# Solar communications trailer with a raisable mast

**Who needs it and why**
- Operators of open mines, large building sites and emergency crews.
- They need a radio link and a camera view where there is neither grid nor network, and they move them every few weeks.

**What it must do**
- Carry 20 kg at the masthead, brackets included: a camera, a satellite terminal, a site radio and a warning light.
- Lift the masthead flange at least 5.8 m above the ground.
- Supply 160 W day and night. Sites get the equivalent of 6 hours of full sun a day.
- Run at least 36 hours without sun.

**Site conditions**
- Stand with the mast up in wind of 100 km/h. Lower it in wind up to 60 km/h.
- Can be set level where the ground falls up to 250 mm below the wheels.
- Rain, dust, and nights at −20 °C.

**Handling**
- One person sets it up and works the mast.
- No mast control higher than 2.1 m above where that person stands.
- The mast can still be moved when the supply is flat.

**On the road**
- Towed at up to 80 km/h by a pickup or van.
- At most 4.2 m long, 2.55 m wide and 4.0 m high, ready for the road.
- At most 1,000 kg, with no more than 150 kg on the hitch.
- Fits a 50 mm ball at 430 mm (ISO 1103) and a 7-pin 12 V socket (ISO 1724). Lamps placed to UN R48.

**Making it**
- 24 a year, by a small steel fabrication shop.
- No moulds or casting patterns of our own. Frames are welded by hand in jigs.

**Design reasoning**

**What sets the design**

Three cases govern: a day's energy, wind on a raised mast, and the reach of one person. A day takes 160 W × 24 h = 3.84 kWh. At 100 km/h I take 260 N of wind on the head.

**1. Two fixed modules**

One 450 W module yields 450 × 6 h × 0.8 = 2.2 kWh a day, which is too little. Two yield 4.3 kWh. They lie side by side at a fixed 18°, so rain runs off and the low edge clears the battery box. A tilting array would catch more low sun, but adds hinges and struts beside the mast for energy that the brief's sites don't need.

**2. Heavy batteries, low over the axle**

Four 12 V, 250 Ah gel batteries give 24 V and 500 Ah: 12 kWh × 0.8 / 160 W = 60 h. One string would last 30 h. Batteries of 200 Ah would last 48 h, but only 29 h at −20 °C. Lithium would save about 225 kg, but ordinary cells must not be charged below freezing. The weight also holds the trailer down: 225 kg × 9.81 × 0.775 m is 1.7 kN m about the rear feet.

Each of four hold-downs rocks on one tie rod and presses two batteries. Five g on 300 kg is 14.7 kN, or about 3.7 kN a rod.

**3. A telescopic air mast**

A one-piece tilting pole would be 5.2 m long, on a trailer limited to 4.2 m. A rope-driven telescope needs sheaves in every stage, and only 6 mm lies between my tubes. Air needs none: the tubes are their own cylinder.

- Three tubes would be 2.01 m long and put the top latch 2.15 m above the operator's feet, over the limit. Four of 1.62 m would just do. I take five of 1.51 m, 140 to 60 mm across, for 0.67 m of height in reserve.
- Each stage rises 1 m and keeps 451 mm between its two guides.
- The top piston works in a 72 mm bore: 4,070 mm² × 0.14 MPa = 570 N at 1.4 bar, against about 250 N of weight. I estimate that friction raises the need to 1.3 bar.
- The worst tube is the 60 mm one at its guide: 260 N × 1.39 m / 9,240 mm³ = 39 MPa, before notches and wind on the tubes, which I must still add before the mast is released. 6063-T6 yields at about 170 MPa.

**4. Latches hold the mast; air only moves it**

Seals leak, so two sprung pins per collar lock each stage, both nested and raised. The top stage goes up first and the widest comes down first, so each knob is worked while its collar is down, 1.56 to 1.82 m above the tread plate.

The operator vents the mast to zero before pulling the next knobs. Throttles in the pistons slow a stage if this is forgotten. The stop button keeps the air in, so an unlatched stage doesn't drop. A tyre valve and a drain cock at the foot work the mast without power.

**5. Outriggers in front, jacks behind**

Corner jacks alone would put the sideways tipping line 0.98 m from the centre of mass. Swing-out front arms put it at 1.24 m, with the front feet 3.2 m apart.

Wind from the hitch, under the sloping array, is worse: an estimated 9.1 kN m, against 930 kg × 9.81 × 1.17 m = 10.7 kN m. That margin is thin, and a trailer of 780 kg would have none. Two stakes through each front foot, at 0.5 kN each and 2.4 m from the rear feet, add 4.8 kN m, for a factor of 1.7.

The jacks have self-locking Tr20 × 4 screws rated for 9 kN and reach 290 mm below the wheels' ground. At 5 kN, the arm bends over the 173 mm past its strut, and the jack's 102 mm offset twists it. With a 2.5 mm wall, together this would make about 160 MPa at the drain hole, in S235 steel: a factor of 1.47, too little under a raised mast. So the arms have a 4 mm wall, which brings the stress down to about 110 MPa, a factor of 2.1, but adds about 2 kg to the hitch.

**6. A braked single axle**

I set out with 780 kg as a working figure, but my sum of the pieces is about 930 kg, so I size the running gear for the heavier. That is over 750 kg and calls for brakes: an overrun coupler works a 200 × 50 drum at each wheel. The centre of mass lies 0.377 m ahead of the axle, so the hitch carries 930 × 0.377 / 2.545 = 138 kg. Each spring then takes 396 kg of its rated 450.

The frame is 120 × 60 × 3 box tube, with cross rails straight under the batteries. A central drawbar and two braces carry the coupler, mast and air supply.

**7. Power and air lines**

- The modules in series feed a 40 A charge controller. Its load output is cut off at low voltage.
- The compressor has its own breaker on the battery side, so the mast still moves after that cut-off.
- A converter sends 56 V up the mast: 5 A instead of 12 A at 24 V. The cable hangs in loose turns round the tubes and draws out with them.
- Air passes a check valve. A pressure switch stops the compressor at 1.7 bar and a relief valve opens at 2 bar.

**How the pieces are made**

- *Frame, rack and outriggers:* box tube sawn to length, drilled and welded in jigs. Closed members have vent or drain holes. Sleeves stop bolts from crushing the tubes.
- *Boxes, frame plates, mudguards:* laser-cut and folded sheet, welded and powder coated.
- *Mast tubes:* drawn 6063-T6. The four moving ones carry two keys against turning, so they need extrusion dies at the supplier.
- *Pistons, collars, latches:* turned from bar or thick tube.
- *Guides:* bushes of PTFE-filled acetal and PTFE rings, turned.
- *Bought:* axle bearings, hubs, brakes, springs, coupler, jack screws, compressor, valves, electrical units and all masthead devices.

**Assembly and service**

1. Weld and coat the frame.
2. Build the axle aside, hang it, then fit brakes, hubs and wheels.
3. Fit coupler, lamps, outriggers and jacks.
4. Load the batteries; fit the cabinet with its wired back plate, then the air box and controls.
5. Build the mast from the top stage down, so that each seal enters a tube's foot and passes no screw holes at the top. Stand it up and fit collars and latches.
6. Fit the head, then the modules.

The cabinet door lifts off, the box lids unscrew, and the back plate comes out as a unit.

**Check against the brief**

- *Masthead at 5.8 m:* met, 6.47 m.
- *20 kg:* to be tested. Lifting it takes an estimated 1.3 of the 1.4 bar, and there is no reserve of mass: the devices weigh 10.6 kg and their frame and leads take most of the rest.
- *160 W on 6 h of sun:* to be tested. I calculate 4.3 against 3.84 kWh, but heat, dust and charging may together take no more than 29%, and the rear must be parked towards the sun. Duller weeks drain the batteries.
- *36 h without sun:* met by calculation in mild weather, 60 h with new batteries. To be tested at −20 °C, where gel batteries lose much of their capacity. Cells that cold give roughly 60%, and a lining would only delay the chill, since nothing warms them. That is why the batteries are of 250 Ah: 12 kWh × 0.8 × 0.6 / 160 W = 36 h, with the last fifth of the charge as reserve. That holds for new cells only: aged to 80%, they would last 29 h. How cold the cells really get, and at what capacity to replace them, must be worked out before release.
- *100 km/h, mast up:* to be tested. It depends on the stakes, or on anchors in concrete. Unstaked, I set the limit at 80 km/h.
- *Lowering at 60 km/h:* to be tested. Head wind puts 94 N × 4.63 m / 0.451 m = 965 N on the widest stage's lower guide, hence some 200 N of friction on both guides, against about 490 N of weight. Wind on the tubes adds to that friction; with it, I calculate that the stage still sinks in up to 78 km/h. The crew must lower the mast before the wind passes 60 km/h.
- *250 mm of fall:* met, 290 mm.
- *Controls below 2.1 m:* met, 1.82 m.
- *One person; flat supply:* provided for, but hand pumping is slow and must be tried.
- *Road size:* met, 3.80 m with the rear jacks laid back, 2.30 m over their crank grips and at most 3.50 m to the dish, at its steepest tilt.
- *1,000 kg:* to be tested on the scales. I estimate 930 kg.
- *150 kg on the hitch:* to be tested. I estimate 138 kg, but a centre of mass about 30 mm further forward would then use up the rest. The share is high at 15%, so the vehicle must allow it. Weigh the first trailer.
- *80 km/h:* to be tested.
- *Ball and socket:* met in layout.
- *Lamps:* missed. Those fitted are placed to UN R48, with their visibility to be confirmed. At over 2.1 m wide, the trailer has end-outline marker lamps too, at the array's upper corners and on the tail lamps' circuit. But a trailer over 750 kg also needs a reversing lamp, for which the 7-pin socket has no contact. It must go on a second plug, to ISO 3732: do the buyer's vehicles have that socket?
- *−20 °C, rain and dust:* to be tested. Cold takes about 0.4 mm of the largest guide bush's 1.0 mm play.
- *No moulds or patterns of our own:* met, as no piece that we make is moulded or cast. The keyed mast tubes need only extrusion dies.
- *24 a year in a small shop:* not shown. I have yet to add up the hours per trailer, and to ask the tube supplier for the smallest order from the four dies.

**Open points**

- The model that follows has no reversing lamp.
- That lamp and its plug hold up its release.
- So do two sums: the mast's stress with notches and wind on its tubes, and the batteries' temperature in the cold with the capacity at which to replace them.

design.py (build123d, millimetres) builds the pieces and their assembly, and ends with product, the parts list, where each made piece names the folder of its shop programs. Its other words: bodies: what moves as one, the first standing still; joins: how the copies of a body hold; joints: a tree, each at 0 in the pose drawn; stops: copies that meet at the end of a range; couples: gears, screws, belts and cables; springs: their two ends; cables: drawn only; order: each copy with the way it comes from, and how far; show: about six seconds of the product at work; beside: lies by the product; yearly: how many are made in a year; spec: the ratings, loads, sizes and flows of such a product; drives: what moves each axis; tools: tool points with their payload. Part 1 of 7:

FILE: design.py
"""Towable solar communications trailer with an air mast.

Millimetres and degrees. The hitch points to +x; the origin lies on the ground under the middle of the axle.
"""

import math
from collections import namedtuple
from contextlib import contextmanager
from functools import cache

from build123d import *


X, Y, Z = Vector(1, 0, 0), Vector(0, 1, 0), Vector(0, 0, 1)
SIDES = (-1, 1)  # right (-y) and left (+y)
LOW, HIGH = (Align.CENTER, Align.CENTER, Align.MIN), (Align.CENTER, Align.CENTER, Align.MAX)
Section = namedtuple("Section", "w h wall")
Cut = namedtuple("Cut", "section length mitres bevels", defaults=((0, 0), (0, 0)))
Hole = namedtuple("Hole", "at along d depth tap thread ream", defaults=(0, 0, False))
Case = namedtuple("Case", "length width height")
Sleeve = namedtuple("Sleeve", "d bore length")
RivetNut = namedtuple("RivetNut", "d hole behind thread head high")
Taper = namedtuple("Taper", "bore outer width cone cup roller corner")
PITCH = {3: 0.5, 4: 0.7, 5: 0.8, 6: 1, 8: 1.25, 10: 1.5, 12: 1.75, 13.16: 1.337, 16: 1}  # 13.16 is G1/4; M16 x 1 is the latch thread
EDGE_BREAK = 0.3  # the cut edges of sheet that a hand meets are tumbled, or ground off this much, before coating; they are drawn square


def sin(angle):
    return math.sin(math.radians(angle))


def cos(angle):
    return math.cos(math.radians(angle))


def tan(angle):
    return math.tan(math.radians(angle))


def polar(radius, angle, z=0):
    return Vector(radius * cos(angle), radius * sin(angle), z)


def corners(x, y):
    return [(i * x, j * y) for i in SIDES for j in SIDES]


def clear(at, along, d, through, ream=False):
    """A plain hole through that much material."""
    return Hole(Vector(at), along, d, through + 1, ream=ream)


def sleeved(at, along, sleeve, section, depth):
    """A bolt's way through a box tube: its sleeve passes the near wall and bears on the far one."""
    return [clear(at, along, sleeve.d + 0.5, section.wall), clear(Vector(at) + along * (depth - section.wall), along, sleeve.bore, section.wall)]


def drain(section, along):
    """Through the top and the bottom of a level box tube."""
    return [clear((along, 0, s * section.h / 2), -s * Z, DRAIN, section.wall) for s in SIDES]


def tapped(at, along, size, thread, depth=0):
    """A tapped hole; the core hole runs three pitches past the thread unless a depth is given."""
    return Hole(Vector(at), along, round((size - PITCH[size]) * 10 + 0.01) / 10, depth or thread + 3 * PITCH[size], size, thread)


# ---------------------------------------------------------------- chassis
REAR, FRONT, HALF, DECK = -860, 1120, 900, 560
RAIL, POST, BRACE = Section(60, 120, 3), Section(60, 80, 3), Section(40, 80, 3)
SQUARE_60, SQUARE_50, SQUARE_40 = Section(60, 60, 3), Section(50, 50, 2.5), Section(40, 40, 3)
RAIL_Y, RAIL_Z, UNDERSIDE = HALF - RAIL.w / 2, DECK - RAIL.h / 2, DECK - RAIL.h
VENT = 6  # vent and drain hole under each closed level member
DRAIN, POST_DRAIN_IN, RAFTER_DRAIN_IN = 8, 35, 3  # posts, uprights and struts drain down through the member that they stand on, and each rafter from its low end into the rear post
CRUSH_SLEEVE, ROD_SLEEVE, COUPLER_SLEEVE = Sleeve(14, 9, SQUARE_40.h), Sleeve(16, 11, RAIL.h), Sleeve(19, 13, RAIL.w)  # keep bolts from crushing box tube
RAIL_NUT, LID_NUT = RivetNut(5, 7, 9.8, 5.5, 7.9, 0.6), RivetNut(6, 9, 11.5, 6.5, 13, 1.5)  # blind rivet nuts
GROMMET_HOLE, LOOM_D, LOOM_IN, TIE_W, TIE_T = 14, 8, 120, 4.8, 1.3  # the road loom runs inside the side rails
CROSS_X, TIE_ROD_Y = (-190, 130), 312  # cross rails under the batteries
DRAWBAR_START, DRAWBAR_END = CROSS_X[1] + RAIL.w / 2, 2290
BRACE_ANGLE, BRACE_RUN = 30, 1100
BRACE_Y, BRACE_Z = RAIL.w / 2 + BRACE_RUN * tan(BRACE_ANGLE), DECK - BRACE.h / 2
COUPLER_X, COUPLER_T, COUPLER_BOLTS, COUPLER_RISE = 2100, 5, (30, 150), 22  # the overrun coupler hangs under the drawbar
BALL_X, BALL_Z = 445, 430  # for a 50 mm ball at the coupling height of ISO 1103; it carries about 138 kg, 15% of the trailer
OVERRUN, BELLOWS = Case(200, RAIL.w + 2 * COUPLER_T, 70), 100
LEVER, LEVER_X, LEVER_TAIL, LEVER_PEG_R, LEVER_OFF = Case(280, 30, 8), 185, 55, 22, 45  # the handbrake stands on, and lies forward when off
BRAKE_CABLE_D = 9
WELD_CHAMFER = 2  # the coupler's sleeves are welded in it and dressed flush
COUPLER_SLEEVE_END = [(COUPLER_SLEEVE.bore / 2, 0), (COUPLER_SLEEVE.d / 2 - WELD_CHAMFER, 0), (COUPLER_SLEEVE.d / 2, WELD_CHAMFER)]
COUPLER_SLEEVE_PROFILE = COUPLER_SLEEVE_END + [(r, COUPLER_SLEEVE.length - z) for r, z in COUPLER_SLEEVE_END[::-1]]
PLUG_X, PLUG_SCREWS = 2200, (-30, 30)
# Lamps and reflectors are placed to UN R48. The tail lamps stand on the rear posts, above the stowed jacks, so that they are seen 80 degrees outward
LAMP_PLATE, LAMP_PLATE_IN, LAMP_PLATE_Z = Case(220, 250, RAIL.wall), 10, 825
LAMP_Y, LAMP, LAMP_RISE, LAMP_SCREWS, LAMP_FLOOR = HALF - POST.w - LAMP_PLATE.length / 2, Case(200, 90, 35), 110, (-80, 80), 15
TRIANGLE_SIDE, TRIANGLE_T, TRIANGLE_DROP, TRIANGLE_SCREWS, PANEL_FLOOR = 170, 7, 85, (-40, 40), 4
NUMBER_PLATE, HOLDER, HOLDER_LAMP, HOLDER_SCREWS = (520, 110), Case(530, 130, 8), Case(110, 28, 30), (-200, 200)
FRONT_TAB, FRONT_TAB_X, FRONT_LAMP, FRONT_LAMP_OUT, FRONT_LAMP_SCREWS = Case(160, 70, RAIL.wall), 1080, Case(100, 45, 24), 25, (-36, 36)  # within 150 of the mudguards' edge
REFLECTOR, REFLECTOR_X = Case(90, 40, 6), (-600, 980)
SIDE_RAIL = Cut(RAIL, FRONT - REAR - RAIL.w, (45, -45))
REAR_RAIL = Cut(RAIL, 2 * RAIL_Y, (45, -45))
FRONT_RAIL = Cut(RAIL, RAIL_Y - RAIL.w / 2, (45, 0))
CROSS_RAIL = Cut(RAIL, 2 * (HALF - RAIL.w))
DRAWBAR = Cut(RAIL, DRAWBAR_END - DRAWBAR_START)
DRAWBAR_BRACE = Cut(BRACE, BRACE_RUN / cos(BRACE_ANGLE), (BRACE_ANGLE, BRACE_ANGLE - 90))
SIDE_RAIL_HOLES = [clear((SIDE_RAIL.length / 2, 0, -RAIL.h / 2), Z, VENT, RAIL.wall)]
SIDE_RAIL_HOLES += [clear((x, RAIL.w / 2, 0), -Y, GROMMET_HOLE, RAIL.wall) for x in (LOOM_IN, SIDE_RAIL.length - LOOM_IN)]
SIDE_RAIL_HOLES += [hole for x in (POST_DRAIN_IN, SIDE_RAIL.length - POST_DRAIN_IN) for hole in drain(RAIL, x)]
REAR_RAIL_HOLES = [clear((RAIL_Y + x, -RAIL.w / 2, 0), Y, RAIL_NUT.hole, RAIL.wall) for x in HOLDER_SCREWS]
BRACE_HOLES = drain(BRACE, DRAWBAR_BRACE.length / 2)
CROSS_RAIL_HOLES = [hole for s in SIDES for hole in sleeved((CROSS_RAIL.length / 2 + s * TIE_ROD_Y, 0, -RAIL.h / 2), Z, ROD_SLEEVE, RAIL, RAIL.h)]
DRAWBAR_HOLES = [clear((COUPLER_X + x - DRAWBAR_START, -RAIL.w / 2, COUPLER_RISE - RAIL.h / 2), Y, COUPLER_SLEEVE.d + 0.1, RAIL.w) for x in COUPLER_BOLTS]
DRAWBAR_HOLES += [clear((PLUG_X + x - DRAWBAR_START, 0, RAIL.h / 2), -Z, RAIL_NUT.hole, RAIL.wall) for x in PLUG_SCREWS]
JOCKEY_ALONG, JOCKEY_STUB, JOCKEY_OFF, JOCKEY_SWIVEL = 1110, Cut(SQUARE_60, 100), 42, -45
JOCKEY_PLATE, JOCKEY_BOLTS = Case(130, 100, 8), corners(48, 32)
JOCKEY_WHEEL, JOCKEY_TRAIL, JOCKEY_TOP, JOCKEY_RANGE = 200, 70, 760, (0, 180)
JOCKEY_FOOT, JOCKEY_HEAD, JOCKEY_NUT, JOCKEY_SCREW = 405, 40, 30, 16
# The mast is worked from the tread: the latch knobs stand 1.56 to 1.82 m above it and the controls 1.05 m, with the upright as a handhold
TREAD_LENGTH, TREAD_T, TREAD_AT, TREAD_HOLE = 340, 4, (1320, 175), 20
STEP, STEP_T, STEP_BEND, STEP_ALONG, STEP_Z = Case(320, 80, 240), 8, 12, 220, 300  # a stirrup on the left brace

# ---------------------------------------------------------------- array and rack
SLOPE, LOW_EDGE = 18, 1190
MODULE, MODULE_GAP, MODULE_FLANGE, MODULE_BOLT_IN = Case(2094, 1038, 35), 20, 30, 15
MODULE_WEB, GLASS_T, GLASS_BED = 2, 4.5, 1.5
CELL, CELL_GAP, CELL_ROWS, CELL_COLUMNS, CELL_SPLIT = (77, 160), 8, 12, 6, 22
MODULE_Y, JUNCTION_X = (MODULE.width + MODULE_GAP) / 2, 1950  # junction box
PURLIN_X = (400, MODULE.length - 400)
MODULE_BOLT_Y = [s * MODULE_Y + k * (MODULE.width / 2 - MODULE_BOLT_IN) for s in SIDES for k in SIDES]
PURLIN = Cut(SQUARE_40, 2 * MODULE.width + MODULE_GAP + 4)
EDGE_RAIL = Section(40, 80, 3)
RACK_DEPTH = MODULE.height + SQUARE_40.h + SQUARE_60.h
RAFTER = Cut(SQUARE_60, (FRONT - REAR) / cos(SLOPE), bevels=(SLOPE, SLOPE))
RAFTER_CAP = Case(56, 59, 3)
POST_X = (REAR + POST.h / 2, FRONT - POST.h / 2)
REAR_POST, FRONT_POST = (Cut(POST, LOW_EDGE + (x - REAR) * tan(SLOPE) - RACK_DEPTH / cos(SLOPE) - DECK, bevels=(0, SLOPE)) for x in POST_X)
STAY_Z, UPRIGHT_Y = 1600, 150
TIE_BEAM = Cut(SQUARE_60, CROSS_RAIL.length)
UPRIGHT = Cut(SQUARE_60, STAY_Z - SQUARE_60.h - DECK)
FRONT_RAIL_HOLES = drain(RAIL, RAIL_Y - UPRIGHT_Y)
RAFTER_HOLES = [clear((RAFTER_DRAIN_IN, 0, -SQUARE_60.h / 2), Z, DRAIN, SQUARE_60.wall)]
PURLIN_HOLES = [hole for y in MODULE_BOLT_Y for hole in sleeved((PURLIN.length / 2 + y, 0, -SQUARE_40.h / 2), Z, CRUSH_SLEEVE, SQUARE_40, SQUARE_40.h)]
EDGE_RAIL_HOLES = [clear((x, PURLIN.length / 2 + EDGE_RAIL.wall - MODULE_BOLT_Y[-1], 0), Z, CRUSH_SLEEVE.d + 0.5, EDGE_RAIL.wall) for x in PURLIN_X]
# An end-outline marker lamp stands level on each edge rail, so far from its upper end and lower edge. One rail serves either side, so it has the lamp's holes at both ends
MARKER, MARKER_AT, MARKER_SCREWS = Case(100, 40, 30), (60, 23), (-25, 25)
EDGE_RAIL_HOLES += [clear((x, 0, MARKER_AT[1] - k * sin(SLOPE)), Y, RAIL_NUT.hole, EDGE_RAIL.wall)
                    for k in MARKER_SCREWS for x in (MARKER_AT[0] - k * cos(SLOPE), MODULE.length - MARKER_AT[0] + k * cos(SLOPE))]

# ---------------------------------------------------------------- running gear
TYRE_R, TYRE_W, RIM_R, BEAD_R, WHEEL_Y = 290, 175, 195, 178, 1015  # 175/65 R14 on 5.5J x 14
RIM_HOLES, RIM_HOLE_R, RIM_HOLE_D, DISC_T = 8, 120, 30, 5
STUDS, STUD_R, NUT_CONE = 5, 114.3 / 2, 3.5  # 60 degree seats
GUARD_TOP, GUARD_FOOT, GUARD_HALF, GUARD_ANGLE, GUARD_W, GUARD_T, GUARD_LIP = 680, 420, 240, 60, 228, 2, 45
GUARD_DROP = GUARD_TOP - GUARD_FOOT
GUARD_LINE = [(-GUARD_HALF - GUARD_DROP / tan(GUARD_ANGLE), GUARD_DROP), (-GUARD_HALF, 0), (GUARD_HALF, 0), (GUARD_HALF + GUARD_DROP / tan(GUARD_ANGLE), GUARD_DROP)]
AXLE_BEAM = Cut(Section(60, 60, 4), 1830)
INNER_BEARING, OUTER_BEARING = Taper(35, 72, 18.25, 17, 15, 8.7, 1.5), Taper(25, 52, 16.25, 15, 13, 6.3, 1)  # ISO 355: 30207 and 30205
BRAKE_FLANGE, BRAKE_BOLTS, PLUG_WELD_D, PLUG_WELD_IN = Case(110, 110, 10), corners(40, 40), 16, 58  # the flange shuts the beam and is welded all round, to it and to the spindle
DRUM_D, DRUM_WALL, DRUM_BACK, SHOE_W, BRAKE_T, BRAKE_ENTRY, BRAKE_NIPPLE = 200, 8, 32, 50, 4, 80, 25  # drum brakes, as a trailer over 750 kg has
BRAKE_FLANGE_HOLES = [tapped((x, y, BRAKE_FLANGE.height), -Z, 10, BRAKE_FLANGE.height + 3) for x, y in BRAKE_BOLTS]
SPINDLE_ROOT, SPINDLE_IN, SPINDLE_FLANGE, SPINDLE_COLLAR, SEAL_LAND, SPINDLE_END, SPINDLE_THREAD = 51.8, 80, 58, BRAKE_FLANGE.height + 6, 45, 144, 20
INNER_SEAT, OUTER_SEAT, HUB_BACK, HUB_FACE, HUB_NOSE = 40, 107, 27, 105, 133  # stations from the beam's end
NUT_SEAT, BEARING_FIT, CUP_PRESS = OUTER_SEAT + OUTER_BEARING.width, 0.02, 0.04
HUB_WASHER_T, CASTLE_H, CASTLE_FLOOR = 3, 13, 8  # castle nut DIN 937 M20 x 1.5
SPLIT_PIN_Z = NUT_SEAT + HUB_WASHER_T + (CASTLE_FLOOR + CASTLE_H) / 2
SPINDLE_PROFILE = [
    (0, -SPINDLE_IN), (SPINDLE_ROOT / 2 - 1, -SPINDLE_IN), (SPINDLE_ROOT / 2, 1 - SPINDLE_IN), (SPINDLE_ROOT / 2, BRAKE_FLANGE.height), (SPINDLE_FLANGE / 2, BRAKE_FLANGE.height),
    (SPINDLE_FLANGE / 2, SPINDLE_COLLAR), (SEAL_LAND / 2, SPINDLE_COLLAR + 9),
    (SEAL_LAND / 2, INNER_SEAT - 2), (SEAL_LAND / 2 - 1, INNER_SEAT), ((INNER_BEARING.bore - BEARING_FIT) / 2, INNER_SEAT), ((INNER_BEARING.bore - BEARING_FIT) / 2, INNER_SEAT + 25),
    ((OUTER_BEARING.bore - BEARING_FIT) / 2, OUTER_SEAT - 7), ((OUTER_BEARING.bore - BEARING_FIT) / 2, NUT_SEAT - 2), (OUTER_BEARING.bore / 2 - 1, NUT_SEAT - 1),
    (SPINDLE_THREAD / 2 - 1.2, NUT_SEAT - 1), (SPINDLE_THREAD / 2 - 1.2, NUT_SEAT + 2), (SPINDLE_THREAD / 2, NUT_SEAT + 2), (SPINDLE_THREAD / 2, SPINDLE_END - 1), (SPINDLE_THREAD / 2 - 1, SPINDLE_END), (0, SPINDLE_END)]
# The inner seat runs into its shoulder with the largest fillet that the bearing takes: 54 MPa at rest, and 336 in the fillet at 3 g
SPINDLE_FILLETS = {((INNER_BEARING.bore - BEARING_FIT) / 2, INNER_SEAT): INNER_BEARING.corner}
SPINDLE_HOLES = [clear((SPINDLE_THREAD / 2, 0, SPLIT_PIN_Z), -X, 4, SPINDLE_THREAD)]
SEAL_W = 8
SPRING_HALF, SPRING_W, LEAF_T, LEAF_HALVES, SPRING_FLAT, EYE_Z, EYE_R = 320, 45, 7, (120, 185, 250, 320), 50, 372, 14
SPRING_Z, SPRING_GAP, CENTRE_BOLT = TYRE_R + AXLE_BEAM.section.h / 2, SPRING_W + 1, 12
AXLE_HOLES = [clear((AXLE_BEAM.length / 2 + s * RAIL_Y, 0, AXLE_BEAM.section.h / 2), -Z, CENTRE_BOLT + 0.5, AXLE_BEAM.section.wall) for s in SIDES]
AXLE_HOLES += [clear((x, -AXLE_BEAM.section.w / 2, 0), Y, PLUG_WELD_D, AXLE_BEAM.section.w) for x in (PLUG_WELD_IN, AXLE_BEAM.length - PLUG_WELD_IN)]  # plug welds on each spindle's root
U_BOLT_SPAN, U_BOLT_Y, SPRING_PLATE = 74, 29, Case(106, 90, 8)
HANGER_T, HANGER_W, HANGER_R, SHACKLE_R, SHACKLE_LEAD, SHACKLE_BLOCK = 6, 100, 24, 17, 35, 40
SHACKLE_RISE = UNDERSIDE - SHACKLE_BLOCK / 2 - EYE_Z
SHACKLE_SLEEVE = Sleeve(18, 13, SPRING_GAP)  # clamped between the shackles, and greased to turn in the block
SHACKLE_BLOCK_HOLES = [clear((0, 0, 0), X, SHACKLE_SLEEVE.d + 0.25, SPRING_W)]
CHOCK = Case(185, 160, 150)

# ---------------------------------------------------------------- outriggers
HINGE_OFF, OUTRIGGER_OUT, OUTRIGGER_STOWED = 45, 50, -37  # angles outward from straight ahead; stowed, the jacks lie clear of the towing vehicle's turns
ARM_Z, ARM_REACH, JACK_REACH, STRUT_Z, STRUT_ANGLE = 520, 935, 865, 930, 30
PIVOT_FOOT, PIVOT_TUBE, END_PLATE_T, LUG_T, LUG_PLAY = 485, Cut(SQUARE_50, 490), 10, 12, 1.5
HINGE_ROD_D, HINGE_BUSH_D, HINGE_BUSH_FLANGE, BRONZE_PRESS = 20, 23, 1.5, 0.04
HINGE_PAD, HINGE_GUSSET, HINGE_GUSSET_Y = Case(90, 104, 5), Case(50, 60, 6), 19  # spread a jack's 5 kN, the most that weight and wind put on one
QUADRANT_R, LOCK_R, PEG_R, LOCK_HOLE, BALL_HOLE, PEG_PLAY = 82, 65, 38, 10.6, 10.2, 0.6  # lock pin and stop peg
OUTRIGGER_ARM = Cut(Section(50, 50, 4), ARM_REACH - SQUARE_50.w / 2)  # 110 MPa at the drain hole with 5 kN on the jack; a wall of 2.5 would bear 160
OUTRIGGER_STRUT = Cut(SQUARE_40, (STRUT_Z - ARM_Z - SQUARE_50.h / 2) / sin(STRUT_ANGLE), bevels=(-STRUT_ANGLE, 90 - STRUT_ANGLE))
OUTRIGGER_ARM_HOLES = drain(OUTRIGGER_ARM.section, OUTRIGGER_STRUT.length * cos(STRUT_ANGLE))
PIVOT_HEAD = PIVOT_FOOT + PIVOT_TUBE.length
QUADRANT_Z = PIVOT_HEAD + END_PLATE_T + HINGE_BUSH_FLANGE
LOWER_LUG_Z = PIVOT_FOOT - END_PLATE_T - HINGE_BUSH_FLANGE - LUG_PLAY - LUG_T
ROD_OVER, LUG_R = 4, POST.w / 2 - 5
HINGE_ROD_LENGTH = QUADRANT_Z + LUG_T - LOWER_LUG_Z + 2 * ROD_OVER
HINGE_ROD_PROFILE = [(0, 0), (HINGE_ROD_D / 2 - 1, 0), (HINGE_ROD_D / 2, 1), (HINGE_ROD_D / 2, HINGE_ROD_LENGTH - 1), (HINGE_ROD_D / 2 - 1, HINGE_ROD_LENGTH), (0, HINGE_ROD_LENGTH)]
HINGE_ROD_HOLES = [clear((0, HINGE_ROD_D / 2, ROD_OVER + LUG_T / 2), -Y, 5, HINGE_ROD_D)]
LOWER_LUG_HOLES = [clear((0, s * LUG_R, LUG_T / 2), -s * Y, 5, LUG_R - HINGE_ROD_D / 2 + 1) for s in SIDES]
HEEL_PLATE_HOLES = [clear((0, 0, END_PLATE_T), -Z, HINGE_BUSH_D, END_PLATE_T, ream=True)]
LOCK_PLATE_HOLES = HEEL_PLATE_HOLES + [tapped((PEG_R, 0, END_PLATE_T), -Z, 8, END_PLATE_T + 3), clear((LOCK_R, 0, END_PLATE_T), -Z, BALL_HOLE, END_PLATE_T)]

# ---------------------------------------------------------------- side-wind swivel jacks; heights from the swivel's axis
REAR_JACK_X, BRACKET, BRACKET_OFF = -790, Case(140, 140, 10), 42
RIB, RIB_X, RIB_TIP, RIB_JAW = Case(BRACKET_OFF - BRACKET.height, 130, 8), 50, 8, 45  # two ribs carry each bracket; on an outrigger they fork over its arm
SWIVEL_R, SWIVEL_T, SWIVEL_LOCK, SWIVEL_PEG_R, STUD_D, STUD_THREAD, STUD_PITCH = 70, 8, (34, 40), 45, 22, 16, 2
# A disc spring, DIN 2093 B 45, presses each swivel on a greased ring at its rim with 3.7 kN: its nut is run down until it is flat, backed off one flat, and locked by a second.
# The joint stays shut to 240 N m (6.8 kN on the jack), and 36 N m of friction hold an unpinned jack against the 13 of its weight.
# Wound out, with 5 kN and 0.5 kN sideways, the spring goes flat and the stud's neck bears 65 MPa
FRICTION, SPRING_DISC, SPRING_DISC_FITTED = Sleeve(2 * SWIVEL_R, 120, 2), Sleeve(45, 22.4, 1.75), 2.1
JACK_Y = FRICTION.length + SWIVEL_T + SQUARE_50.w / 2
JACK_FOOT_Z, JACK_TOP, CRANK_Z, LEG_UP, LEG_DOWN, LEAD = -420, 110, 80, 90, 290, 4
GEAR_R, GEAR_BACK, GEAR_PIN, JACK_SHAFT, JACK_BUSH_D, JACK_BUSH_FLANGE = 14, 21.5, 17.5, 12, 14, 1  # mitre pair, module 2, 14 teeth
THRUST_PLATE_T, THRUST_H, SCREW_D, LEG_NUT_H, LEG_NUT_FLANGE = 8, 9, 20, 30, 5  # Tr20 x 4 screw on a 51101 bearing
CASE_Z = CRANK_Z - GEAR_BACK - JACK_BUSH_FLANGE
THRUST_Z = CASE_Z - THRUST_PLATE_T
SCREW_COLLAR, NUT_PIN_AT = 4, (13, 18)  # the nut stops on the screw's own collars
LEG_NUT_Z = THRUST_Z - THRUST_H - SCREW_COLLAR - LEG_UP
FOOT, FOOT_FLAT, FOOT_T = Case(270, 100, 24), 222, 6
# With the mast up, 100 km/h from the hitch tips the trailer about its rear feet with 9.1 kN m, against 10.7 of its weight. So each front foot, 2.4 m ahead of them,
# is pinned by two stakes (on concrete, two anchors) before the mast goes up: at 0.5 kN each they add 4.8 kN m, for a factor of 1.7, and stop it sliding
STAKE_D, STAKE_LENGTH, STAKE_HEAD, STAKE_HOLE = 18, 600, 32, 20
STAKE_X, STAKE_Y = 88, 22  # out at the foot's ends and away from the swivel, where a sledge or a hammer drill 90 across clears the jack
FOOT_HOLES = [clear((s * STAKE_X, STAKE_Y, 0), Z, STAKE_HOLE, FOOT_T) for s in SIDES]
STAKE_RACK, STAKE_RACK_Z, STAKE_PLACES = Case(56, 190, 5), (720, 1100), [(0, 36 * k) for k in range(-2, 3)]  # the earth stake and four ground stakes ride behind the left upright
JACK_TUBE, GEAR_CASE = Cut(Section(50, 50, 4), THRUST_Z - JACK_FOOT_Z), Cut(SQUARE_50, JACK_TOP - CASE_Z)
JACK_LEG = Cut(Section(40, 40, 2.5), LEG_NUT_Z - LEG_NUT_FLANGE + ARM_Z - FOOT_T)  # 1 a side in its tube, which is bought with the inside seam scarfed
JACK_LEG_HOLES = [clear((x, y, JACK_LEG.section.h / 2), -Z, d, JACK_LEG.section.h) for x, y, d in ((JACK_LEG.length + LEG_NUT_FLANGE - NUT_PIN_AT[1], NUT_PIN_AT[0], 4), (12, 0, VENT))]
CRANK_OUT, CRANK_THROW, CRANK_HANDLE, CRANK_BEND, CRANK_CHAMFER, GRIP_LENGTH = 85, 150, 110, 20, 0.5, 80
CRANK_HOLES = [clear((SQUARE_50.w / 2 + GEAR_PIN, 0, JACK_SHAFT / 2), -Z, 4, JACK_SHAFT)]
GEAR_CASE_HOLES = [clear((CRANK_Z - CASE_Z, 0, SQUARE_50.h / 2), -Z, JACK_BUSH_D, SQUARE_50.h, ream=True), clear((CRANK_Z - GEAR_PIN - CASE_Z, -SQUARE_50.w / 2, 0), Y, 5, SQUARE_50.w)]
THRUST_PLATE_HOLES = [clear((0, 0, THRUST_PLATE_T), -Z, JACK_BUSH_D, THRUST_PLATE_T, ream=True)]
BRACKET_HOLES = [tapped((0, -SWIVEL_PEG_R, 0), Z, 6, BRACKET.height + 2)] + [clear((s * SWIVEL_LOCK[0], SWIVEL_LOCK[1], 0), Z, BALL_HOLE, BRACKET.height) for s in SIDES]
STUD_SEAT, STUD_WASHER, STUD_OUT = SWIVEL_T + FRICTION.length + BRACKET.height + SPRING_DISC_FITTED, 3, 21  # the washer's seat on the spring, and what stands beyond it
STUD_SHOULDER, STUD_NECK, STUD_WELD = STUD_SEAT - 0.5, 13, 3.5
STUD_PROFILE = [(0, 0.5), (STUD_D / 2 - STUD_WELD, 0.5), (STUD_D / 2, 0.5 + STUD_WELD), (STUD_D / 2, STUD_SHOULDER - 0.3), (STUD_D / 2 - 0.3, STUD_SHOULDER), (STUD_NECK / 2, STUD_SHOULDER),
                (STUD_NECK / 2, STUD_SEAT + STUD_WASHER), (STUD_THREAD / 2, STUD_SEAT + STUD_WASHER), (STUD_THREAD / 2, STUD_SEAT + STUD_OUT - 1.5), (STUD_NECK / 2, STUD_SEAT + STUD_OUT),
                (0, STUD_SEAT + STUD_OUT)]

# ---------------------------------------------------------------- air mast
MAST_X, TUBES, TUBE_STEP, TUBE_WALL, TUBE_LENGTH, STROKE = 1360, (140, 120, 100, 80, 60), 20, 4, 1510, 1000
# At a friction of 0.1 the widest sinks by its own weight in a wind of up to 78 km/h. The mast is lowered before the wind passes 60; latched and staked, it stands 100
AIR_BAR, RELIEF_BAR, FREE_AIR = 1.4, 2.0, 65  # working pressure under a piston, just above the 1.3 bar that lift the top stage with its rated load; relief pressure; compressor in L/min
SWITCH_BAR = 1.7  # the pressure switch stops the compressor; it sits ahead of the pistons' throttles, so it is set above the working pressure by what they take
AIR_WAY, THROTTLES = 12, {120: 4, 100: 3.5, 80: 3}  # air stored in the raised stages reaches the next only through its piston's throttle: freed at full pressure, it rises at 0.26 m/s at most
KEY_W, KEY_H, KEY_PLAY, KEY_SKIM = 10, 3, 0.3, 0.5
SKIRT, COLLAR_H, COLLAR_WALL, BUSH_H, BUMPER_T, SLIP = 40, 40, 8, 32, 6, 0.1  # SLIP: on each side, between machined faces
STOCK_SLIP = 0.4  # on each side, against the faces of a tube as drawn, which hold 0.3 on their diameter
RUN_PLAY, RING_SLIT = 0.5, 8  # a guide bush keeps some of its play at -20 C; a wear ring grows into its slit
LEDGE, SEAL_SECTION = 2, 7.5  # the step on a tube's end
FOOT_RELIEF, FOOT_DEPTH, FOOT_LEAD = 1, 19, 3  # each tube's foot is counterbored past its screw holes; the seals enter there untouched, and climb a lead-in of 18 degrees
NEST = SKIRT + COLLAR_H + BUMPER_T  # each stage stands this much above the last
SPIGOT, PISTON_LIP, SEAL_H, WEAR_H = 40, 8, 12, 22
PISTON_FOOT = WEAR_H + SEAL_H + PISTON_LIP  # pistons and base are solid, so that next to no air is stored under a nested stage
O_RING_Z, O_RING_CORD, O_RING_SQUEEZE = 29, 4, 0.2
SCREW_ANGLES, PISTON_SCREW_Z = (45, 135, 225, 315), 12
# Set screws in collar or cap: each dog is a dowel in the tube's wall, and its shoulder clamps the tube.
# The tube's top is faced, and its holes are drilled through its own seated collar or cap, by a bush in each thread; the two are marked as a pair
COLLAR_ANGLES, COLLAR_SCREW_Z, SET_SCREW, DOG_D = range(0, 360, 60), -20, 8, 5.5
WEEP_D, WEEP_Z = 5, NEST + STROKE + 2  # level with the top of the raised piston
SLEEVE_H, SLEEVE_SLIT, STOP_CORD = 30, 4, 2
SLEEVE_Z = TUBE_LENGTH - NEST - STROKE - STOP_CORD - SLEEVE_H
# The latches lock each stage both nested and raised, so air moves only the one whose knobs are pulled. The top stage goes up first and the widest comes down first,
# and every knob is worked while its collar is down. Each raised stage is let down onto its latches, and the mast is vented until the gauge shows 0, before the next knobs are pulled.
# To lower a stage, air lifts it off its latches, its knobs are pulled and turned, and the air is let out. The stop button leaves the air in, so that an unlatched stage does not drop
LATCH_Z, LATCH_ANGLES, LATCH_D, LATCH_LENGTH, NOTCH_H = 16, (90, 270), 10, 20, 14
NOTCHES = [TUBE_LENGTH - NEST + LATCH_Z - out for out in (STROKE, 0)]  # raised and nested
HOUSING_AF, HOUSING_THREAD, HOUSING_NOSE, HOUSING_LENGTH, HOUSING_SEAT, HOUSING_EYE = 19, 16, 14, 31, 24, 6.5
HOUSING_SCREWED, HOUSING_PILOT = 9, 14  # beyond its thread, the housing's pilot keys the guide bush to the collar
LATCH_TIP = -TUBE_STEP / 2 - COLLAR_WALL  # from the housing's shoulder
LATCH_WIRE, LATCH_SPRING_D, LATCH_COILS, LATCH_FREE = 1, 8.5, 9, 28
REST_R, REST_PIN, REST_CLEAR = 7, (2, 10), 2  # pulled and turned, the knob stands on its rest pin and holds the latch this far off the key
LATCH_PULL = KEY_H + REST_CLEAR
LATCH_TRAVEL, SPRING_BORE = LATCH_PULL + 1, LATCH_SPRING_D + 0.5
HOUSING_STEP = LATCH_TIP + LATCH_LENGTH + LATCH_TRAVEL  # the pin's heel stops here
LATCH_FITTED = HOUSING_SEAT - LATCH_TIP - LATCH_LENGTH
HOUSING_PROFILE = [(LATCH_D / 2 + 0.1, -HOUSING_NOSE), (HOUSING_PILOT / 2 - 0.5, -HOUSING_NOSE), (HOUSING_PILOT / 2, 0.5 - HOUSING_NOSE), (HOUSING_PILOT / 2, -HOUSING_SCREWED),
                   (HOUSING_THREAD / 2, 1 - HOUSING_SCREWED), (HOUSING_THREAD / 2, -2), (HOUSING_THREAD / 2 - 0.8, -2), (HOUSING_THREAD / 2 - 0.8, 0),
                   (11, 0), (11, HOUSING_LENGTH - 2), (9, HOUSING_LENGTH), (HOUSING_EYE / 2, HOUSING_LENGTH), (HOUSING_EYE / 2, HOUSING_SEAT), (SPRING_BORE / 2, HOUSING_SEAT),
                   (SPRING_BORE / 2, HOUSING_STEP), (LATCH_D / 2 + 0.1, HOUSING_STEP)]
LATCH_PIN_PROFILE = [(0, 0), (LATCH_D / 2 - 0.5, 0), (LATCH_D / 2, 0.5), (LATCH_D / 2, LATCH_LENGTH - 0.2), (LATCH_D / 2 - 0.2, LATCH_LENGTH), (0, LATCH_LENGTH)]
LATCH_PIN_HOLES = [tapped((0, 0, LATCH_LENGTH), -Z, 5, 10)]
HOUSING_HOLES = [Hole(Vector(REST_R, 0, HOUSING_LENGTH), -Z, REST_PIN[0] + 0.5, LATCH_PULL + 0.5)]
STEM_D, STEM_LENGTH, STEM_STUD = 6, HOUSING_LENGTH - LATCH_TIP - LATCH_LENGTH, 8
STEM_END = [(0, -STEM_STUD), (1.9, -STEM_STUD), (2.5, 0.6 - STEM_STUD), (2.5, -2), (1.9, -2), (1.9, 0), (STEM_D / 2, 0)]
STEM_PROFILE = STEM_END + [(r, STEM_LENGTH - z) for r, z in STEM_END[::-1]]
KNOB_R, KNOB_H = 12, 16
KNOB_PROFILE = [(0, 0), (KNOB_R - 2, 0), (KNOB_R, KNOB_H - 8), (KNOB_R, KNOB_H - 2), (KNOB_R - 2, KNOB_H), (0, KNOB_H)]
KNOB_HOLES = [tapped((0, 0, 0), Z, 5, STEM_STUD + 1), Hole(Vector(REST_R, 0, 0), Z, REST_PIN[0], REST_PIN[1] - LATCH_PULL)]
BASE_H, BASE_BOLTS, PORT, GALLERY = 30, corners(30, 48), 13.16, 22  # ports G1/4, ISO 228
BASE_PORTS = {-90: "Hose fitting", 0: "Pump valve", 90: "Drain cock", 180: "Hose fitting"}  # a tyre pump and the cock work the mast when the batteries are flat; the last port feeds the gauge
FOOT_PLATE, FOOT_PLATE_Y, LEVEL_AT, LEVEL_R, EARTH_AT = Case(200, 240, 8), 40, (-55, 115), 24, (-72, -55)
FOOT_PLATE_HOLES = [tapped(Vector(LEVEL_AT) + polar(LEVEL_R, a, FOOT_PLATE.height), -Z, 3, FOOT_PLATE.height + 1) for a in (90, 210, 330)]
FOOT_PLATE_HOLES += [tapped((*EARTH_AT, FOOT_PLATE.height), -Z, 8, FOOT_PLATE.height + 3)]
MAST_Z = DECK + FOOT_PLATE.height + BASE_H
STAY_T, STAY_R, STAY_HOLE, STAY_BOLT_R, STAY_GUSSET, RING_FLANGE = 6, 105, 152, 89, 110, 12
STAY_RING_PROFILE = [(TUBES[0] / 2 + STOCK_SLIP, -STAY_T), (STAY_HOLE / 2 - 1, -STAY_T), (STAY_HOLE / 2 - 0.2, 0.8 - STAY_T), (STAY_HOLE / 2 - 0.2, 0), (STAY_R - 3, 0), (STAY_R - 3, RING_FLANGE),
                     (TUBES[0] / 2 + STOCK_SLIP + 1, RING_FLANGE), (TUBES[0] / 2 + STOCK_SLIP, RING_FLANGE - 1)]
STAY_RING_HOLES = [clear(polar(STAY_BOLT_R, a, RING_FLANGE), -Z, 9, RING_FLANGE) for a in SCREW_ANGLES]
TRAY_R, TRAY_T, TRAY_GLAND, HOOP_D, HOOP_WALL = 210, 3, (145, -45), 25, 1.5
TRAY_Z, HOOP_R = STAY_Z + STAY_T + RING_FLANGE, TRAY_R - 10
COIL_D, COIL_R, COIL_X, COIL_Z, COIL_RISE, COIL_TILT = 24, 280, 1385, 1815, 180, 140
CAP_R, CAP_T, CAP_BOLT_R = 65, 14, 54
HEAD_Z = MAST_Z + 4 * NEST + TUBE_LENGTH + CAP_T

# ---------------------------------------------------------------- head
HEAD_BASE_T, COLUMN_TOP, CAMERA_Z, CROSSBAR_Z = 8, 2790, 2755, 2545
CAMERA_X, CAMERA_PLATE_X, CAMERA_PLATE, CAMERA_BOLTS = 727, 862, Case(110, 130, 6), corners(40, 48)
CAMERA_R, PAN_Z, TILT_Z, EYE_D, EYE_W, CAMERA_DIP = 92, -185, -262, 124, 82, 40
POLE_X, POLE_D, POLE_WALL, POLE_Y, POLE_FOOT, POLE_LENGTH = 1716, 42, 3, (-400, -960), 2150, 780
HOOP_POLE_Y, HOOP_POLE_FOOT, TOP_BAR_Z, TOP_BAR_END = 130, 2290, 2880, 2010
CROSSBAR_X, CROSSBAR_OVER = POLE_X - POLE_D / 2 - SQUARE_40.w / 2, 40
HEAD_COLUMN = Cut(SQUARE_60, COLUMN_TOP - HEAD_Z - HEAD_BASE_T)
CAMERA_ARM = Cut(SQUARE_50, MAST_X - SQUARE_60.w / 2 - CAMERA_PLATE_X - CAMERA_PLATE.height)
FRONT_ARM = Cut(SQUARE_40, CROSSBAR_X - SQUARE_40.w / 2 - MAST_X - SQUARE_60.w / 2)
CROSSBAR = Cut(SQUARE_40, HOOP_POLE_Y - POLE_Y[1] + 2 * CROSSBAR_OVER)
TOP_BAR = Cut(SQUARE_40, TOP_BAR_END - POLE_X + POLE_D / 2)
HOOP_POLE_LENGTH = TOP_BAR_Z - SQUARE_40.h / 2 - HOOP_POLE_FOOT
SADDLE = Case(POLE_X - CROSSBAR_X + SQUARE_40.w / 2 - 2 * SQUARE_40.wall, 64, 6)  # one over and one under the crossbar, welded half round each pole
HEAD_GUSSET, CAMERA_GUSSET, DISH_LEAD_ANGLE = Case(HOOP_POLE_Y - POLE_Y[0] - POLE_D, 120, 4), Case(220, 130, 4), -60
DISH, DISH_STEM, DISH_IN, DISH_Z, DISH_AZIMUTH, DISH_TILT, DISH_FACE = Case(513, 303, 12), 35.5, 100, 3255, 38, 25, 45
POLE_HOLES = [clear((POLE_LENGTH - DISH_IN / 2, 0, POLE_D / 2), -Z, 6.6, POLE_D), clear((20, 0, POLE_D / 2), -Z, VENT, POLE_WALL)]  # the lower hole drains the rain that gets in beside the stem
# The antenna's clamp turns on a stub under the top bar, held by two U-bolts; the antenna's plate tilts down in the clamp's cheeks, held by a bolt in each arc slot
STUB_X, STUB_LENGTH, STUB_RING = 1940, 115, Sleeve(58, POLE_D + 0.2, 4)
CLAMP, CLAMP_T, CLAMP_Z, CLAMP_BOLT_Z, CLAMP_BOLT_D, CLAMP_BOLT_END = Case(100, 80, 48), 3, 2805, 30, 6, 35
ANTENNA, ANTENNA_BACK, ANTENNA_RISE, ANTENNA_BOLTS = Case(420, 80, 60), 85, 95, (-25, 25)  # its back from the stub's axis, its top from the clamp's middle
ANTENNA_PLATE, TILT_X, ANTENNA_TILT = Case(90, CLAMP.width - 2 * CLAMP_T, 54), 58, 15
ANTENNA_SWING = round(180 - math.degrees(math.atan2(ANTENNA.width / 2, ANTENNA_BACK) + math.asin(SQUARE_40.w / 2 / math.hypot(ANTENNA.width / 2, ANTENNA_BACK))), 1)  # until it meets the top bar
CLAMP_HOLES = [clear((x, y, 0), Z, CLAMP_BOLT_D + 0.6, CLAMP_T) for x, y in corners((POLE_D + CLAMP_BOLT_D) / 2, CLAMP_BOLT_Z)]
HEAD_BOX, HEAD_BOX_AT, HEAD_BOX_WALL, HEAD_BOX_LID = Case(270, 140, 100), (1475, 2670), 4, 10
HEAD_BOX_BOLTS, HEAD_LID_SCREWS = [(x, y) for x in (-55, 100) for y in (-45, 45)], corners(126, 61)
HEAD_GLANDS = [((40, -70, 55), -Y), ((85, -70, 55), -Y), ((-135, 22, 55), -X), ((-135, -22, 55), -X)]  # dish, radio, camera, beacon
HEAD_COIL_GLAND, HEAD_EARTH = ((-85, -70, 55), -Y), (-95, 40, 20)
SWITCH, SWITCH_AT, SWITCH_SCREWS = Case(130, 60, 60), (22, 8), (-72, 72)
HEAD_PLATE_T, UPSTAND_X, SHELF_X, SHELF_Z, SHELF_DEPTH = 4, (1410, 1510), 1285, 2945, 170
BEACON_AT, BEACON_R, BEACON_H, BEACON_BOLT_R = (1375, 55), 70, 130, 48

# ---------------------------------------------------------------- boxes
SHEET, LID_DEPTH, LID_PLAY, LID_SCREW_DROP = 1.5, 35, LID_NUT.high + 0.2, 17
CLINCH = (6.4, 8.7, 2)  # hole, body and height of an M5 clinch nut
BATTERY_BOX, BATTERY_BOX_X, BATTERY_LID_Y = Case(630, 1597, 340), -15, (-600, 600)
BATTERY, BATTERY_WAIST, BATTERY_PITCH, TERMINAL_AT = Case(522, 268, 220), 6, TIE_ROD_Y, (225, 70)
BATTERY_Y = [k * BATTERY_PITCH for k in (-1.5, -0.5, 0.5, 1.5)]
TRAY_ANGLE, TRAY_CHANNEL = Section(30, 30, 3), Section(40, 30, 3)  # pockets 30 deep, and 4 longer and wider than a battery's catalogue size
TRAY_RUNG, TRAY_RAIL = BATTERY.length + 4, len(BATTERY_Y) * BATTERY_PITCH + TRAY_CHANNEL.w
LINING = Section(5, 25, 0)  # foam tape round each pocket takes up what a battery's foot leaves free
TRAY_RUNG_HOLES = [clear((TRAY_RUNG / 2 + x - BATTERY_BOX_X, 0, 0), Z, 11, TRAY_CHANNEL.wall) for x in CROSS_X]  # for the tie rods, or for plug welds
BATTERY_GLANDS, BATTERY_GLAND_Z, BATTERY_VENT_Y = (10, 70), 270, (-450, 450)  # plus and minus, both beyond the swing of the cabinet's door
# Each hold-down rocks on one tie rod between two batteries, and presses the middle of both through a rubber pad, whatever their heights: 3.7 kN a rod hold them to 5 g
HOLD_DOWN, HOLD_DOWN_LENGTH, HOLD_DOWN_LINE, BATTERY_PAD, PAD_SQUEEZE = Section(40, 40, 5), 430, 22, Case(100, 35, 5), 0.6
HOLD_DOWN_Z = DECK + SHEET + BATTERY.height + BATTERY_PAD.height - PAD_SQUEEZE
FUSE_ALONG, FUSE_SCREWS, FUSE_BASE = 135, (-42, 42), 3.5
HOLD_DOWN_HOLES = [clear((HOLD_DOWN_LENGTH / 2, HOLD_DOWN_LINE, 0), Z, 11, HOLD_DOWN.wall)]
HOLD_DOWN_HOLES += [tapped((HOLD_DOWN_LENGTH / 2 + FUSE_ALONG + y, HOLD_DOWN_LINE, HOLD_DOWN.wall), -Z, 4, HOLD_DOWN.wall + 2) for y in FUSE_SCREWS]
AIR_BOX, AIR_BOX_AT, AIR_LID_Y = Case(300, 347, 250), (1310, -425), (-110, 110)
BEARER_X, AIR_BOX_BOLT_Y = 120, (10, 130)
AIR_GLANDS = [(MAST_X - AIR_BOX_AT[0], FOOT_PLATE.height + BASE_H / 2), (-60, 40), (-110, 170)]  # hose, supply, controls
# Buttons and gauge stand on a desk on the tie beam, at the waist of whoever is on the tread
DESK, DESK_Y, DESK_SLOPE, DESK_FLANGE, DESK_OUT = Case(370, 110, RAIL.wall), 500, 45, 45, 4
CONTROL_BOX, CONTROL_X, CONTROL_WALL, CONTROL_LID, CONTROL_GLAND = Case(230, 80, 62), 40, 3, 6, -88
CONTROL_SCREWS, CONTROL_LID_SCREWS = corners(123, 28), corners(108, 33)
BUTTONS, BUTTON_HOLE = {-45: "Stop button", 3: "Mast button", 43: "Mast button", 83: "Key switch"}, 22.3  # stop, up, down and key; IEC 60947-5-1, 22 mm
GAUGE_X, GAUGE_D, GAUGE_DEPTH, GAUGE_NECK, GAUGE_STUD, UNION_LENGTH, HOSE_D = -140, 63, 28, 8, 11, 30, 8  # EN 837-1, back entry G1/4
COMPRESSOR_AT, COMPRESSOR_FEET, CONTACTOR_AT, CONTACTOR_SCREWS = (-55, 10), corners(35, 70), (-60, -115), (-26, 26)
MANIFOLD, MANIFOLD_AT, MANIFOLD_PORTS, MANIFOLD_SCREWS = Case(90, 32, 32), (AIR_GLANDS[0][0], 0), {"Vent valve": 18, "Relief valve": 45, "Pressure switch": 72}, [(12, -11), (78, 11)]
MANIFOLD_HOLES = [tapped((x, 0, 0), way, PORT, 10, MANIFOLD.length / 2 + 1) for x, way in ((0, X), (MANIFOLD.length, -X))]
MANIFOLD_HOLES += [tapped((x, 0, MANIFOLD.height / 2), -Z, PORT, 10, MANIFOLD.height / 2) for x in MANIFOLD_PORTS.values()]
MANIFOLD_HOLES += [tapped((x, y, -MANIFOLD.height / 2), Z, 5, 10) for x, y in MANIFOLD_SCREWS]
BOARD, BOARD_CORNER, BOARD_AT, BOARD_SCREWS, STANDOFF = Case(90, 60, 1.6), 2, (75, -115), corners(40, 25), 20
VH_H, XH_H = 11, 7  # the supply's header is a JST VH; the others are JST XH of 2, 3, 4 and 5 pins, so each lead has a plug of its own
BOARD_PLUGS = {"supply": (-37, -10, VH_H), "contactor": (-37, 8, XH_H), "vent": (-24, 22, XH_H), "pressure": (-6, -23, XH_H), "controls": (3, 22, XH_H)}
LONG_BEARER, SHORT_BEARER = (Cut(SQUARE_40, BRACE_Y - (AIR_BOX_AT[0] + s * BEARER_X - FRONT) * tan(BRACE_ANGLE) - BRACE.w / 2 / cos(BRACE_ANGLE) - RAIL.w / 2, (0, -BRACE_ANGLE)) for s in SIDES)
BEARER_HOLES = [hole for y in AIR_BOX_BOLT_Y for hole in sleeved((-RAIL.w / 2 - AIR_BOX_AT[1] - y, 0, -SQUARE_40.h / 2), Z, CRUSH_SLEEVE, SQUARE_40, SQUARE_40.h)]
CABINET, CABINET_AT, CABINET_BOLT = Case(600, 700, 130), (FRONT - SQUARE_40.w, -515, 970), (240, 290)
CABINET_RAIL = Cut(SQUARE_40, HALF - RAIL.w - UPRIGHT_Y - SQUARE_60.w / 2)
CABINET_RAIL_HOLES = [hole for s in SIDES for hole in sleeved((HALF - RAIL.w + CABINET_AT[1] + s * CABINET_BOLT[0], -SQUARE_40.w / 2, 0), Y, CRUSH_SLEEVE, SQUARE_40, SQUARE_40.w)]
DOOR_GAP, DOOR_DEPTH, GASKET_T, GASKET_W, GASKET_SQUEEZE = 2, 22, 6, 10, 2
CABINET_FLANGE = 25  # the return flange round the opening; the gasket lands on its middle, with 7.5 to spare each way
DOOR = Case(CABINET.length + 2 * (DOOR_GAP + SHEET), CABINET.width + 2 * (DOOR_GAP + SHEET), DOOR_DEPTH)
DOOR_FACE = CABINET.height + SHEET + GASKET_T - GASKET_SQUEEZE + SHEET

HINGE_AT, HINGE_Y, LOCK_X, LOCK_GRIP, TAB_T = (-CABINET.length / 2 - 7, 106), (-250, 250), 262, 20.2, 3
DOOR_OPEN, DOOR_STOP, DOOR_STOP_Z, KEEPER = 105, Case(40, 170, 8), DECK + 25, Case(17, 22, TAB_T)
KEEPER_RAMP, KEEPER_ANGLE, CAM_W = 20, 9, 16  # the cam climbs the keeper's ramp and draws the door onto its gasket
CABINET_GLANDS, CABINET_GLAND_Z, FAN_Y, INLET_X, FILTER_HOLE = (-130, -35, 5, 45, 85, 124), 55, 130, 190, 80  # earth; plus and minus of the array, and of the battery; air box
BREATHER_AT = (CABINET.length / 2, 322, 92)
AERIAL_AT = (-100, CABINET.width / 2, CABINET_GLAND_Z)  # the router's aerial stands on the cabinet's roof
BACK_PLATE, PLATE_STUDS, STUD_LENGTH, SPACER, SEAL_RING_T = Case(540, 640, 2), corners(240, 250), 25, 10, 1
EARTH_STUD, STRAP_STUD = PLATE_STUDS[:2]
DIN_Y, DIN_LENGTH, DIN_SCREWS = (30, -170), 480, (-230, -20, 200)  # top-hat rail 35 x 7.5, IEC 60715
CONTROLLER, CONTROLLER_AT, CONTROLLER_SCREWS = Case(186, 130, 70), (35, 215), corners(101, 50)
PLATE_NUTS = [(x, y) for y in DIN_Y for x in DIN_SCREWS] + [(CONTROLLER_AT[0] + x, CONTROLLER_AT[1] + y) for x, y in CONTROLLER_SCREWS]
DIN_UNITS = {  # place along the rail, rail, size
    "Converter": (-195, 0, Case(55, 125, 95)), "Monitor": (-120, 0, Case(70, 90, 60)), "Router": (-55, 0, Case(45, 120, 90)),
    "Surge protector": (-195, 1, Case(45, 90, 70)), "Terminal block": (-120, 1, Case(60, 60, 55)),
    "Load breaker": (-55, 1, Case(36, 85, 70)), "Array isolator": (10, 1, Case(36, 85, 70)), "Battery breaker": (60, 1, Case(36, 85, 70)), "Mast breaker": (110, 1, Case(36, 85, 70))}

# ---------------------------------------------------------------- standard fasteners
# Bolts have lock nuts. Screws in tapped holes, latch housings and knobs go in with threadlocker, and G1/4 studs with thread sealant; neither is drawn
HEXAGON = {5: (8, 3.5, 4.7), 6: (10, 4, 5.2), 8: (13, 5.3, 6.8), 10: (16, 6.4, 8.4), 12: (18, 7.5, 10.8), 16: (24, 10, 14.8)}  # across flats, head, nut
LOCK_NUT_H, THIN_NUT_H = {6: 7, 8: 9.2, 10: 11.4, 12: 14.4}, {16: 8}
BUTTON_HEAD = {3: (5.7, 1.65), 4: (7.6, 2.2), 5: (9.5, 2.75), 6: (10.5, 3.3), 8: (14, 4.4)}
WASHERS = {16: (17, 30, STUD_WASHER), 20: (21, 37, HUB_WASHER_T)}
FASTENERS = {
    "Spring bolt": ("ISO4017", 12, 80), "Spring nut": ("ISO7040", 12, 0), "U-bolt nut": ("ISO7040", 10, 0), "Hub washer": ("ISO7089", 20, 0), "Brake bolt": ("ISO4017", 10, 16),
    "Coupler bolt": ("ISO4017", 12, 90), "Coupler nut": ("ISO7040", 12, 0), "Jockey bolt": ("ISO4017", 10, 30), "Jockey nut": ("ISO7040", 10, 0),
    "Lamp screw": ("ISO7380", 5, 25), "Plug screw": ("ISO7380", 5, 16), "Panel screw": ("ISO7380", 5, 16), "Module bolt": ("ISO4017", 8, 55),
    "Swing peg": ("ISO4762", 8, END_PLATE_T), "Swivel peg": ("ISO4762", 6, BRACKET.height), "Swivel washer": ("ISO7089", STUD_THREAD, 0), "Swivel nut": ("ISO4035", STUD_THREAD, 0),
    "Base bolt": ("ISO4017", 8, 25), "Stay bolt": ("ISO4017", 8, 35), "Stay nut": ("ISO7040", 8, 0), "Piston screw": ("ISO7380", 6, 16),
    "Level screw": ("ISO7380", 3, 10), "Earth bolt": ("ISO4017", 8, 16), "Head bolt": ("ISO4017", 8, 20), "Camera bolt": ("ISO4017", 6, 16), "Antenna bolt": ("ISO4017", 6, 16),
    "Antenna nut": ("ISO7040", 6, 0), "Dish bolt": ("ISO4017", 6, 55), "Dish nut": ("ISO7040", 6, 0), "Head box bolt": ("ISO4017", 6, 14), "Head lid screw": ("ISO7380", 5, 20), "Switch screw": ("ISO7380", 4, 10), "Beacon bolt": ("ISO4017", 5, 12),
    "Tie rod": ("ROD", 10, 400), "Tie rod nut": ("ISO7040", 10, 0), "Floor nut": ("ISO4032", 10, 0), "Fuse screw": ("ISO7380", 4, 8), "Lid screw": ("ISO7380", 6, 16),
    "Air box bolt": ("ISO4017", 8, 55), "Air box nut": ("ISO7040", 8, 0), "Floor screw": ("ISO7380", 5, 10), "Board standoff": ("STANDOFF", 3, STANDOFF), "Board screw": ("ISO7380", 3, 6),
    "Cabinet bolt": ("ISO4017", 8, 60), "Cabinet nut": ("ISO7040", 8, 0), "Plate nut": ("CLINCH", 5, 0), "Plate screw": ("ISO7380", 5, 8), "Cam screw": ("ISO7380", 5, 8)}


# ================================================================ features that many pieces share
def sawn(cut):
    """Box tube along x from 0, with its mitres and bevels."""
    w, h, wall = cut.section
    over = w + h
    with BuildSketch(Plane.YZ.offset(-over)) as section:
        RectangleRounded(w, h, 2 * wall)
        RectangleRounded(w - 2 * wall, h - 2 * wall, wall, mode=Mode.SUBTRACT)
    extrude(section.sketch, amount=cut.length + 2 * over)
    for x, mitre, bevel, keep in zip((0, cut.length), cut.mitres, cut.bevels, (Keep.TOP, Keep.BOTTOM)):
        split(bisect_by=Plane((x, 0, 0), z_dir=(1, -tan(mitre), -tan(bevel))), keep=keep)


def angle_bar(section, length):
    """Angle along x with its corner on the axis."""
    w, h, wall = section
    with BuildSketch(Plane.YZ) as legs:
        Polygon((0, 0), (w, 0), (w, wall), (wall, wall), (wall, h), (0, h), align=None)
    extrude(legs.sketch, amount=length)


def turned(profile, mode=Mode.ADD, fillets=None):
    """A profile of (radius, z) turned about z; fillets: the radius at some of its corners."""
    with BuildSketch(Plane.XZ) as half:
        Polygon(*profile, align=None)
        for corner, radius in (fillets or {}).items():
            fillet(half.vertices().sort_by_distance((*corner, 0))[0], radius)
    revolve(half.sketch, axis=Axis.Z, mode=mode)


def rod(at, along, d, length, mode=Mode.ADD):
    with Locations(Plane(at, z_dir=along)):
        Cylinder(d / 2, length, align=LOW, mode=mode)


def bore(at, along, d, length):
    rod(at, along, d, length, Mode.SUBTRACT)


def block(low, high, mode=Mode.ADD):
    with Locations((Vector(low) + Vector(high)) / 2):
        Box(*(abs(v) for v in Vector(high) - Vector(low)), mode=mode)


def slab(length, width, radius, z0, z1, mode=Mode.ADD):
    with BuildSketch(Plane.XY.offset(z0)) as outline:
        RectangleRounded(length, width, radius)
    extrude(outline.sketch, amount=z1 - z0, mode=mode)


def hexagon(flats, z0, z1, mode=Mode.ADD):
    with BuildSketch(Plane.XY.offset(z0)) as outline:
        RegularPolygon(flats / 2, 6, major_radius=False)
    extrude(outline.sketch, amount=z1 - z0, mode=mode)


def drilled(holes):
    """Each hole with its drill point; a thread is drawn plain at its major diameter."""
    for hole in holes:
        mouth = [(hole.tap / 2, 0), (hole.tap / 2, hole.thread), (hole.d / 2, hole.thread)] if hole.tap else [(hole.d / 2, 0)]
        place = Plane(hole.at, z_dir=hole.along)
        with BuildSketch(Plane(place.origin, x_dir=place.x_dir, z_dir=-place.y_dir)) as half:
            Polygon((0, 0), *mouth, (hole.d / 2, hole.depth), (0, hole.depth + hole.d / 2 / tan(59)), align=None)
        revolve(half.sketch, axis=Axis(hole.at, hole.along), mode=Mode.SUBTRACT)


def vent(cut):
    return [clear((cut.length / 2, 0, -cut.section.h / 2), Z, VENT, cut.section.wall)]


def inset(points, depth):
    """A line of points moved to its left."""
    ways = [(Vector(b) - Vector(a)).normalized() for a, b in zip(points, points[1:])]
    lefts = [Vector(-way.Y, way.X) for way in ways]
    return [Vector(p) + (a + b) * depth / (1 + a.dot(b)) for p, a, b in zip(points, [lefts[0], *lefts], [*lefts, lefts[-1]])]


def folded(points, t, width, plane=Plane.XZ, radius=None):
    """Sheet bent along a line of outside corners, with an inside radius of one thickness unless another is given."""
    inner, radius = inset(points, t), radius or t
    with BuildSketch(plane) as edge:
        with BuildLine():
            FilletPolyline(*points, radius=radius + t)
            FilletPolyline(*inner, radius=radius)
            Line(points[0], inner[0])
            Line(points[-1], inner[-1])
        make_face()
    extrude(edge.sketch, amount=width / 2, both=True)


def channel(across, height):
    return [(-across / 2, height), (-across / 2, 0), (across / 2, 0), (across / 2, height)]


def pan(size):
    """A base with four walls folded up, which all but meet at the corners."""
    # The corners are welded shut and dressed before coating; they are drawn as folded
    x, y, reach = size.length / 2, size.width / 2, SHEET + 0.2
    folded(channel(size.length, size.height), SHEET, size.width - 4 * SHEET)
    folded(channel(size.width, size.height), SHEET, size.length - 4 * SHEET, Plane.YZ)
    for s in SIDES:
        block((s * x, reach - y, 3 * SHEET), (s * (x - SHEET), y - reach, size.height))
        block((reach - x, s * y, 3 * SHEET), (x - reach, s * (y - SHEET), size.height))


def trough(size, lid_screws):
    """Floor, front and rear wall of a box, with holes for the rivet nuts on whose heads the lid is clamped."""
    folded(channel(size.length, size.height), SHEET, size.width)
    for y in lid_screws:
        bore((-size.length / 2, y, size.height - LID_SCREW_DROP), X, LID_NUT.hole, size.length)


def end_wall(size):
    with BuildSketch() as outline:
        Rectangle(size.length, size.height, align=(Align.CENTER, Align.MIN))
        fillet(outline.vertices().group_by(Axis.Y)[0], 2 * SHEET)
    extrude(outline.sketch, amount=SHEET)


def lid(size, screws):
    outside = Case(size.length + 2 * (LID_PLAY + SHEET), size.width + 2 * (LID_PLAY + 2 * SHEET), LID_DEPTH)
    pan(outside)
    for y in screws:
        bore((-outside.length / 2, y, LID_SCREW_DROP + 2 * SHEET), X, 7, outside.length)
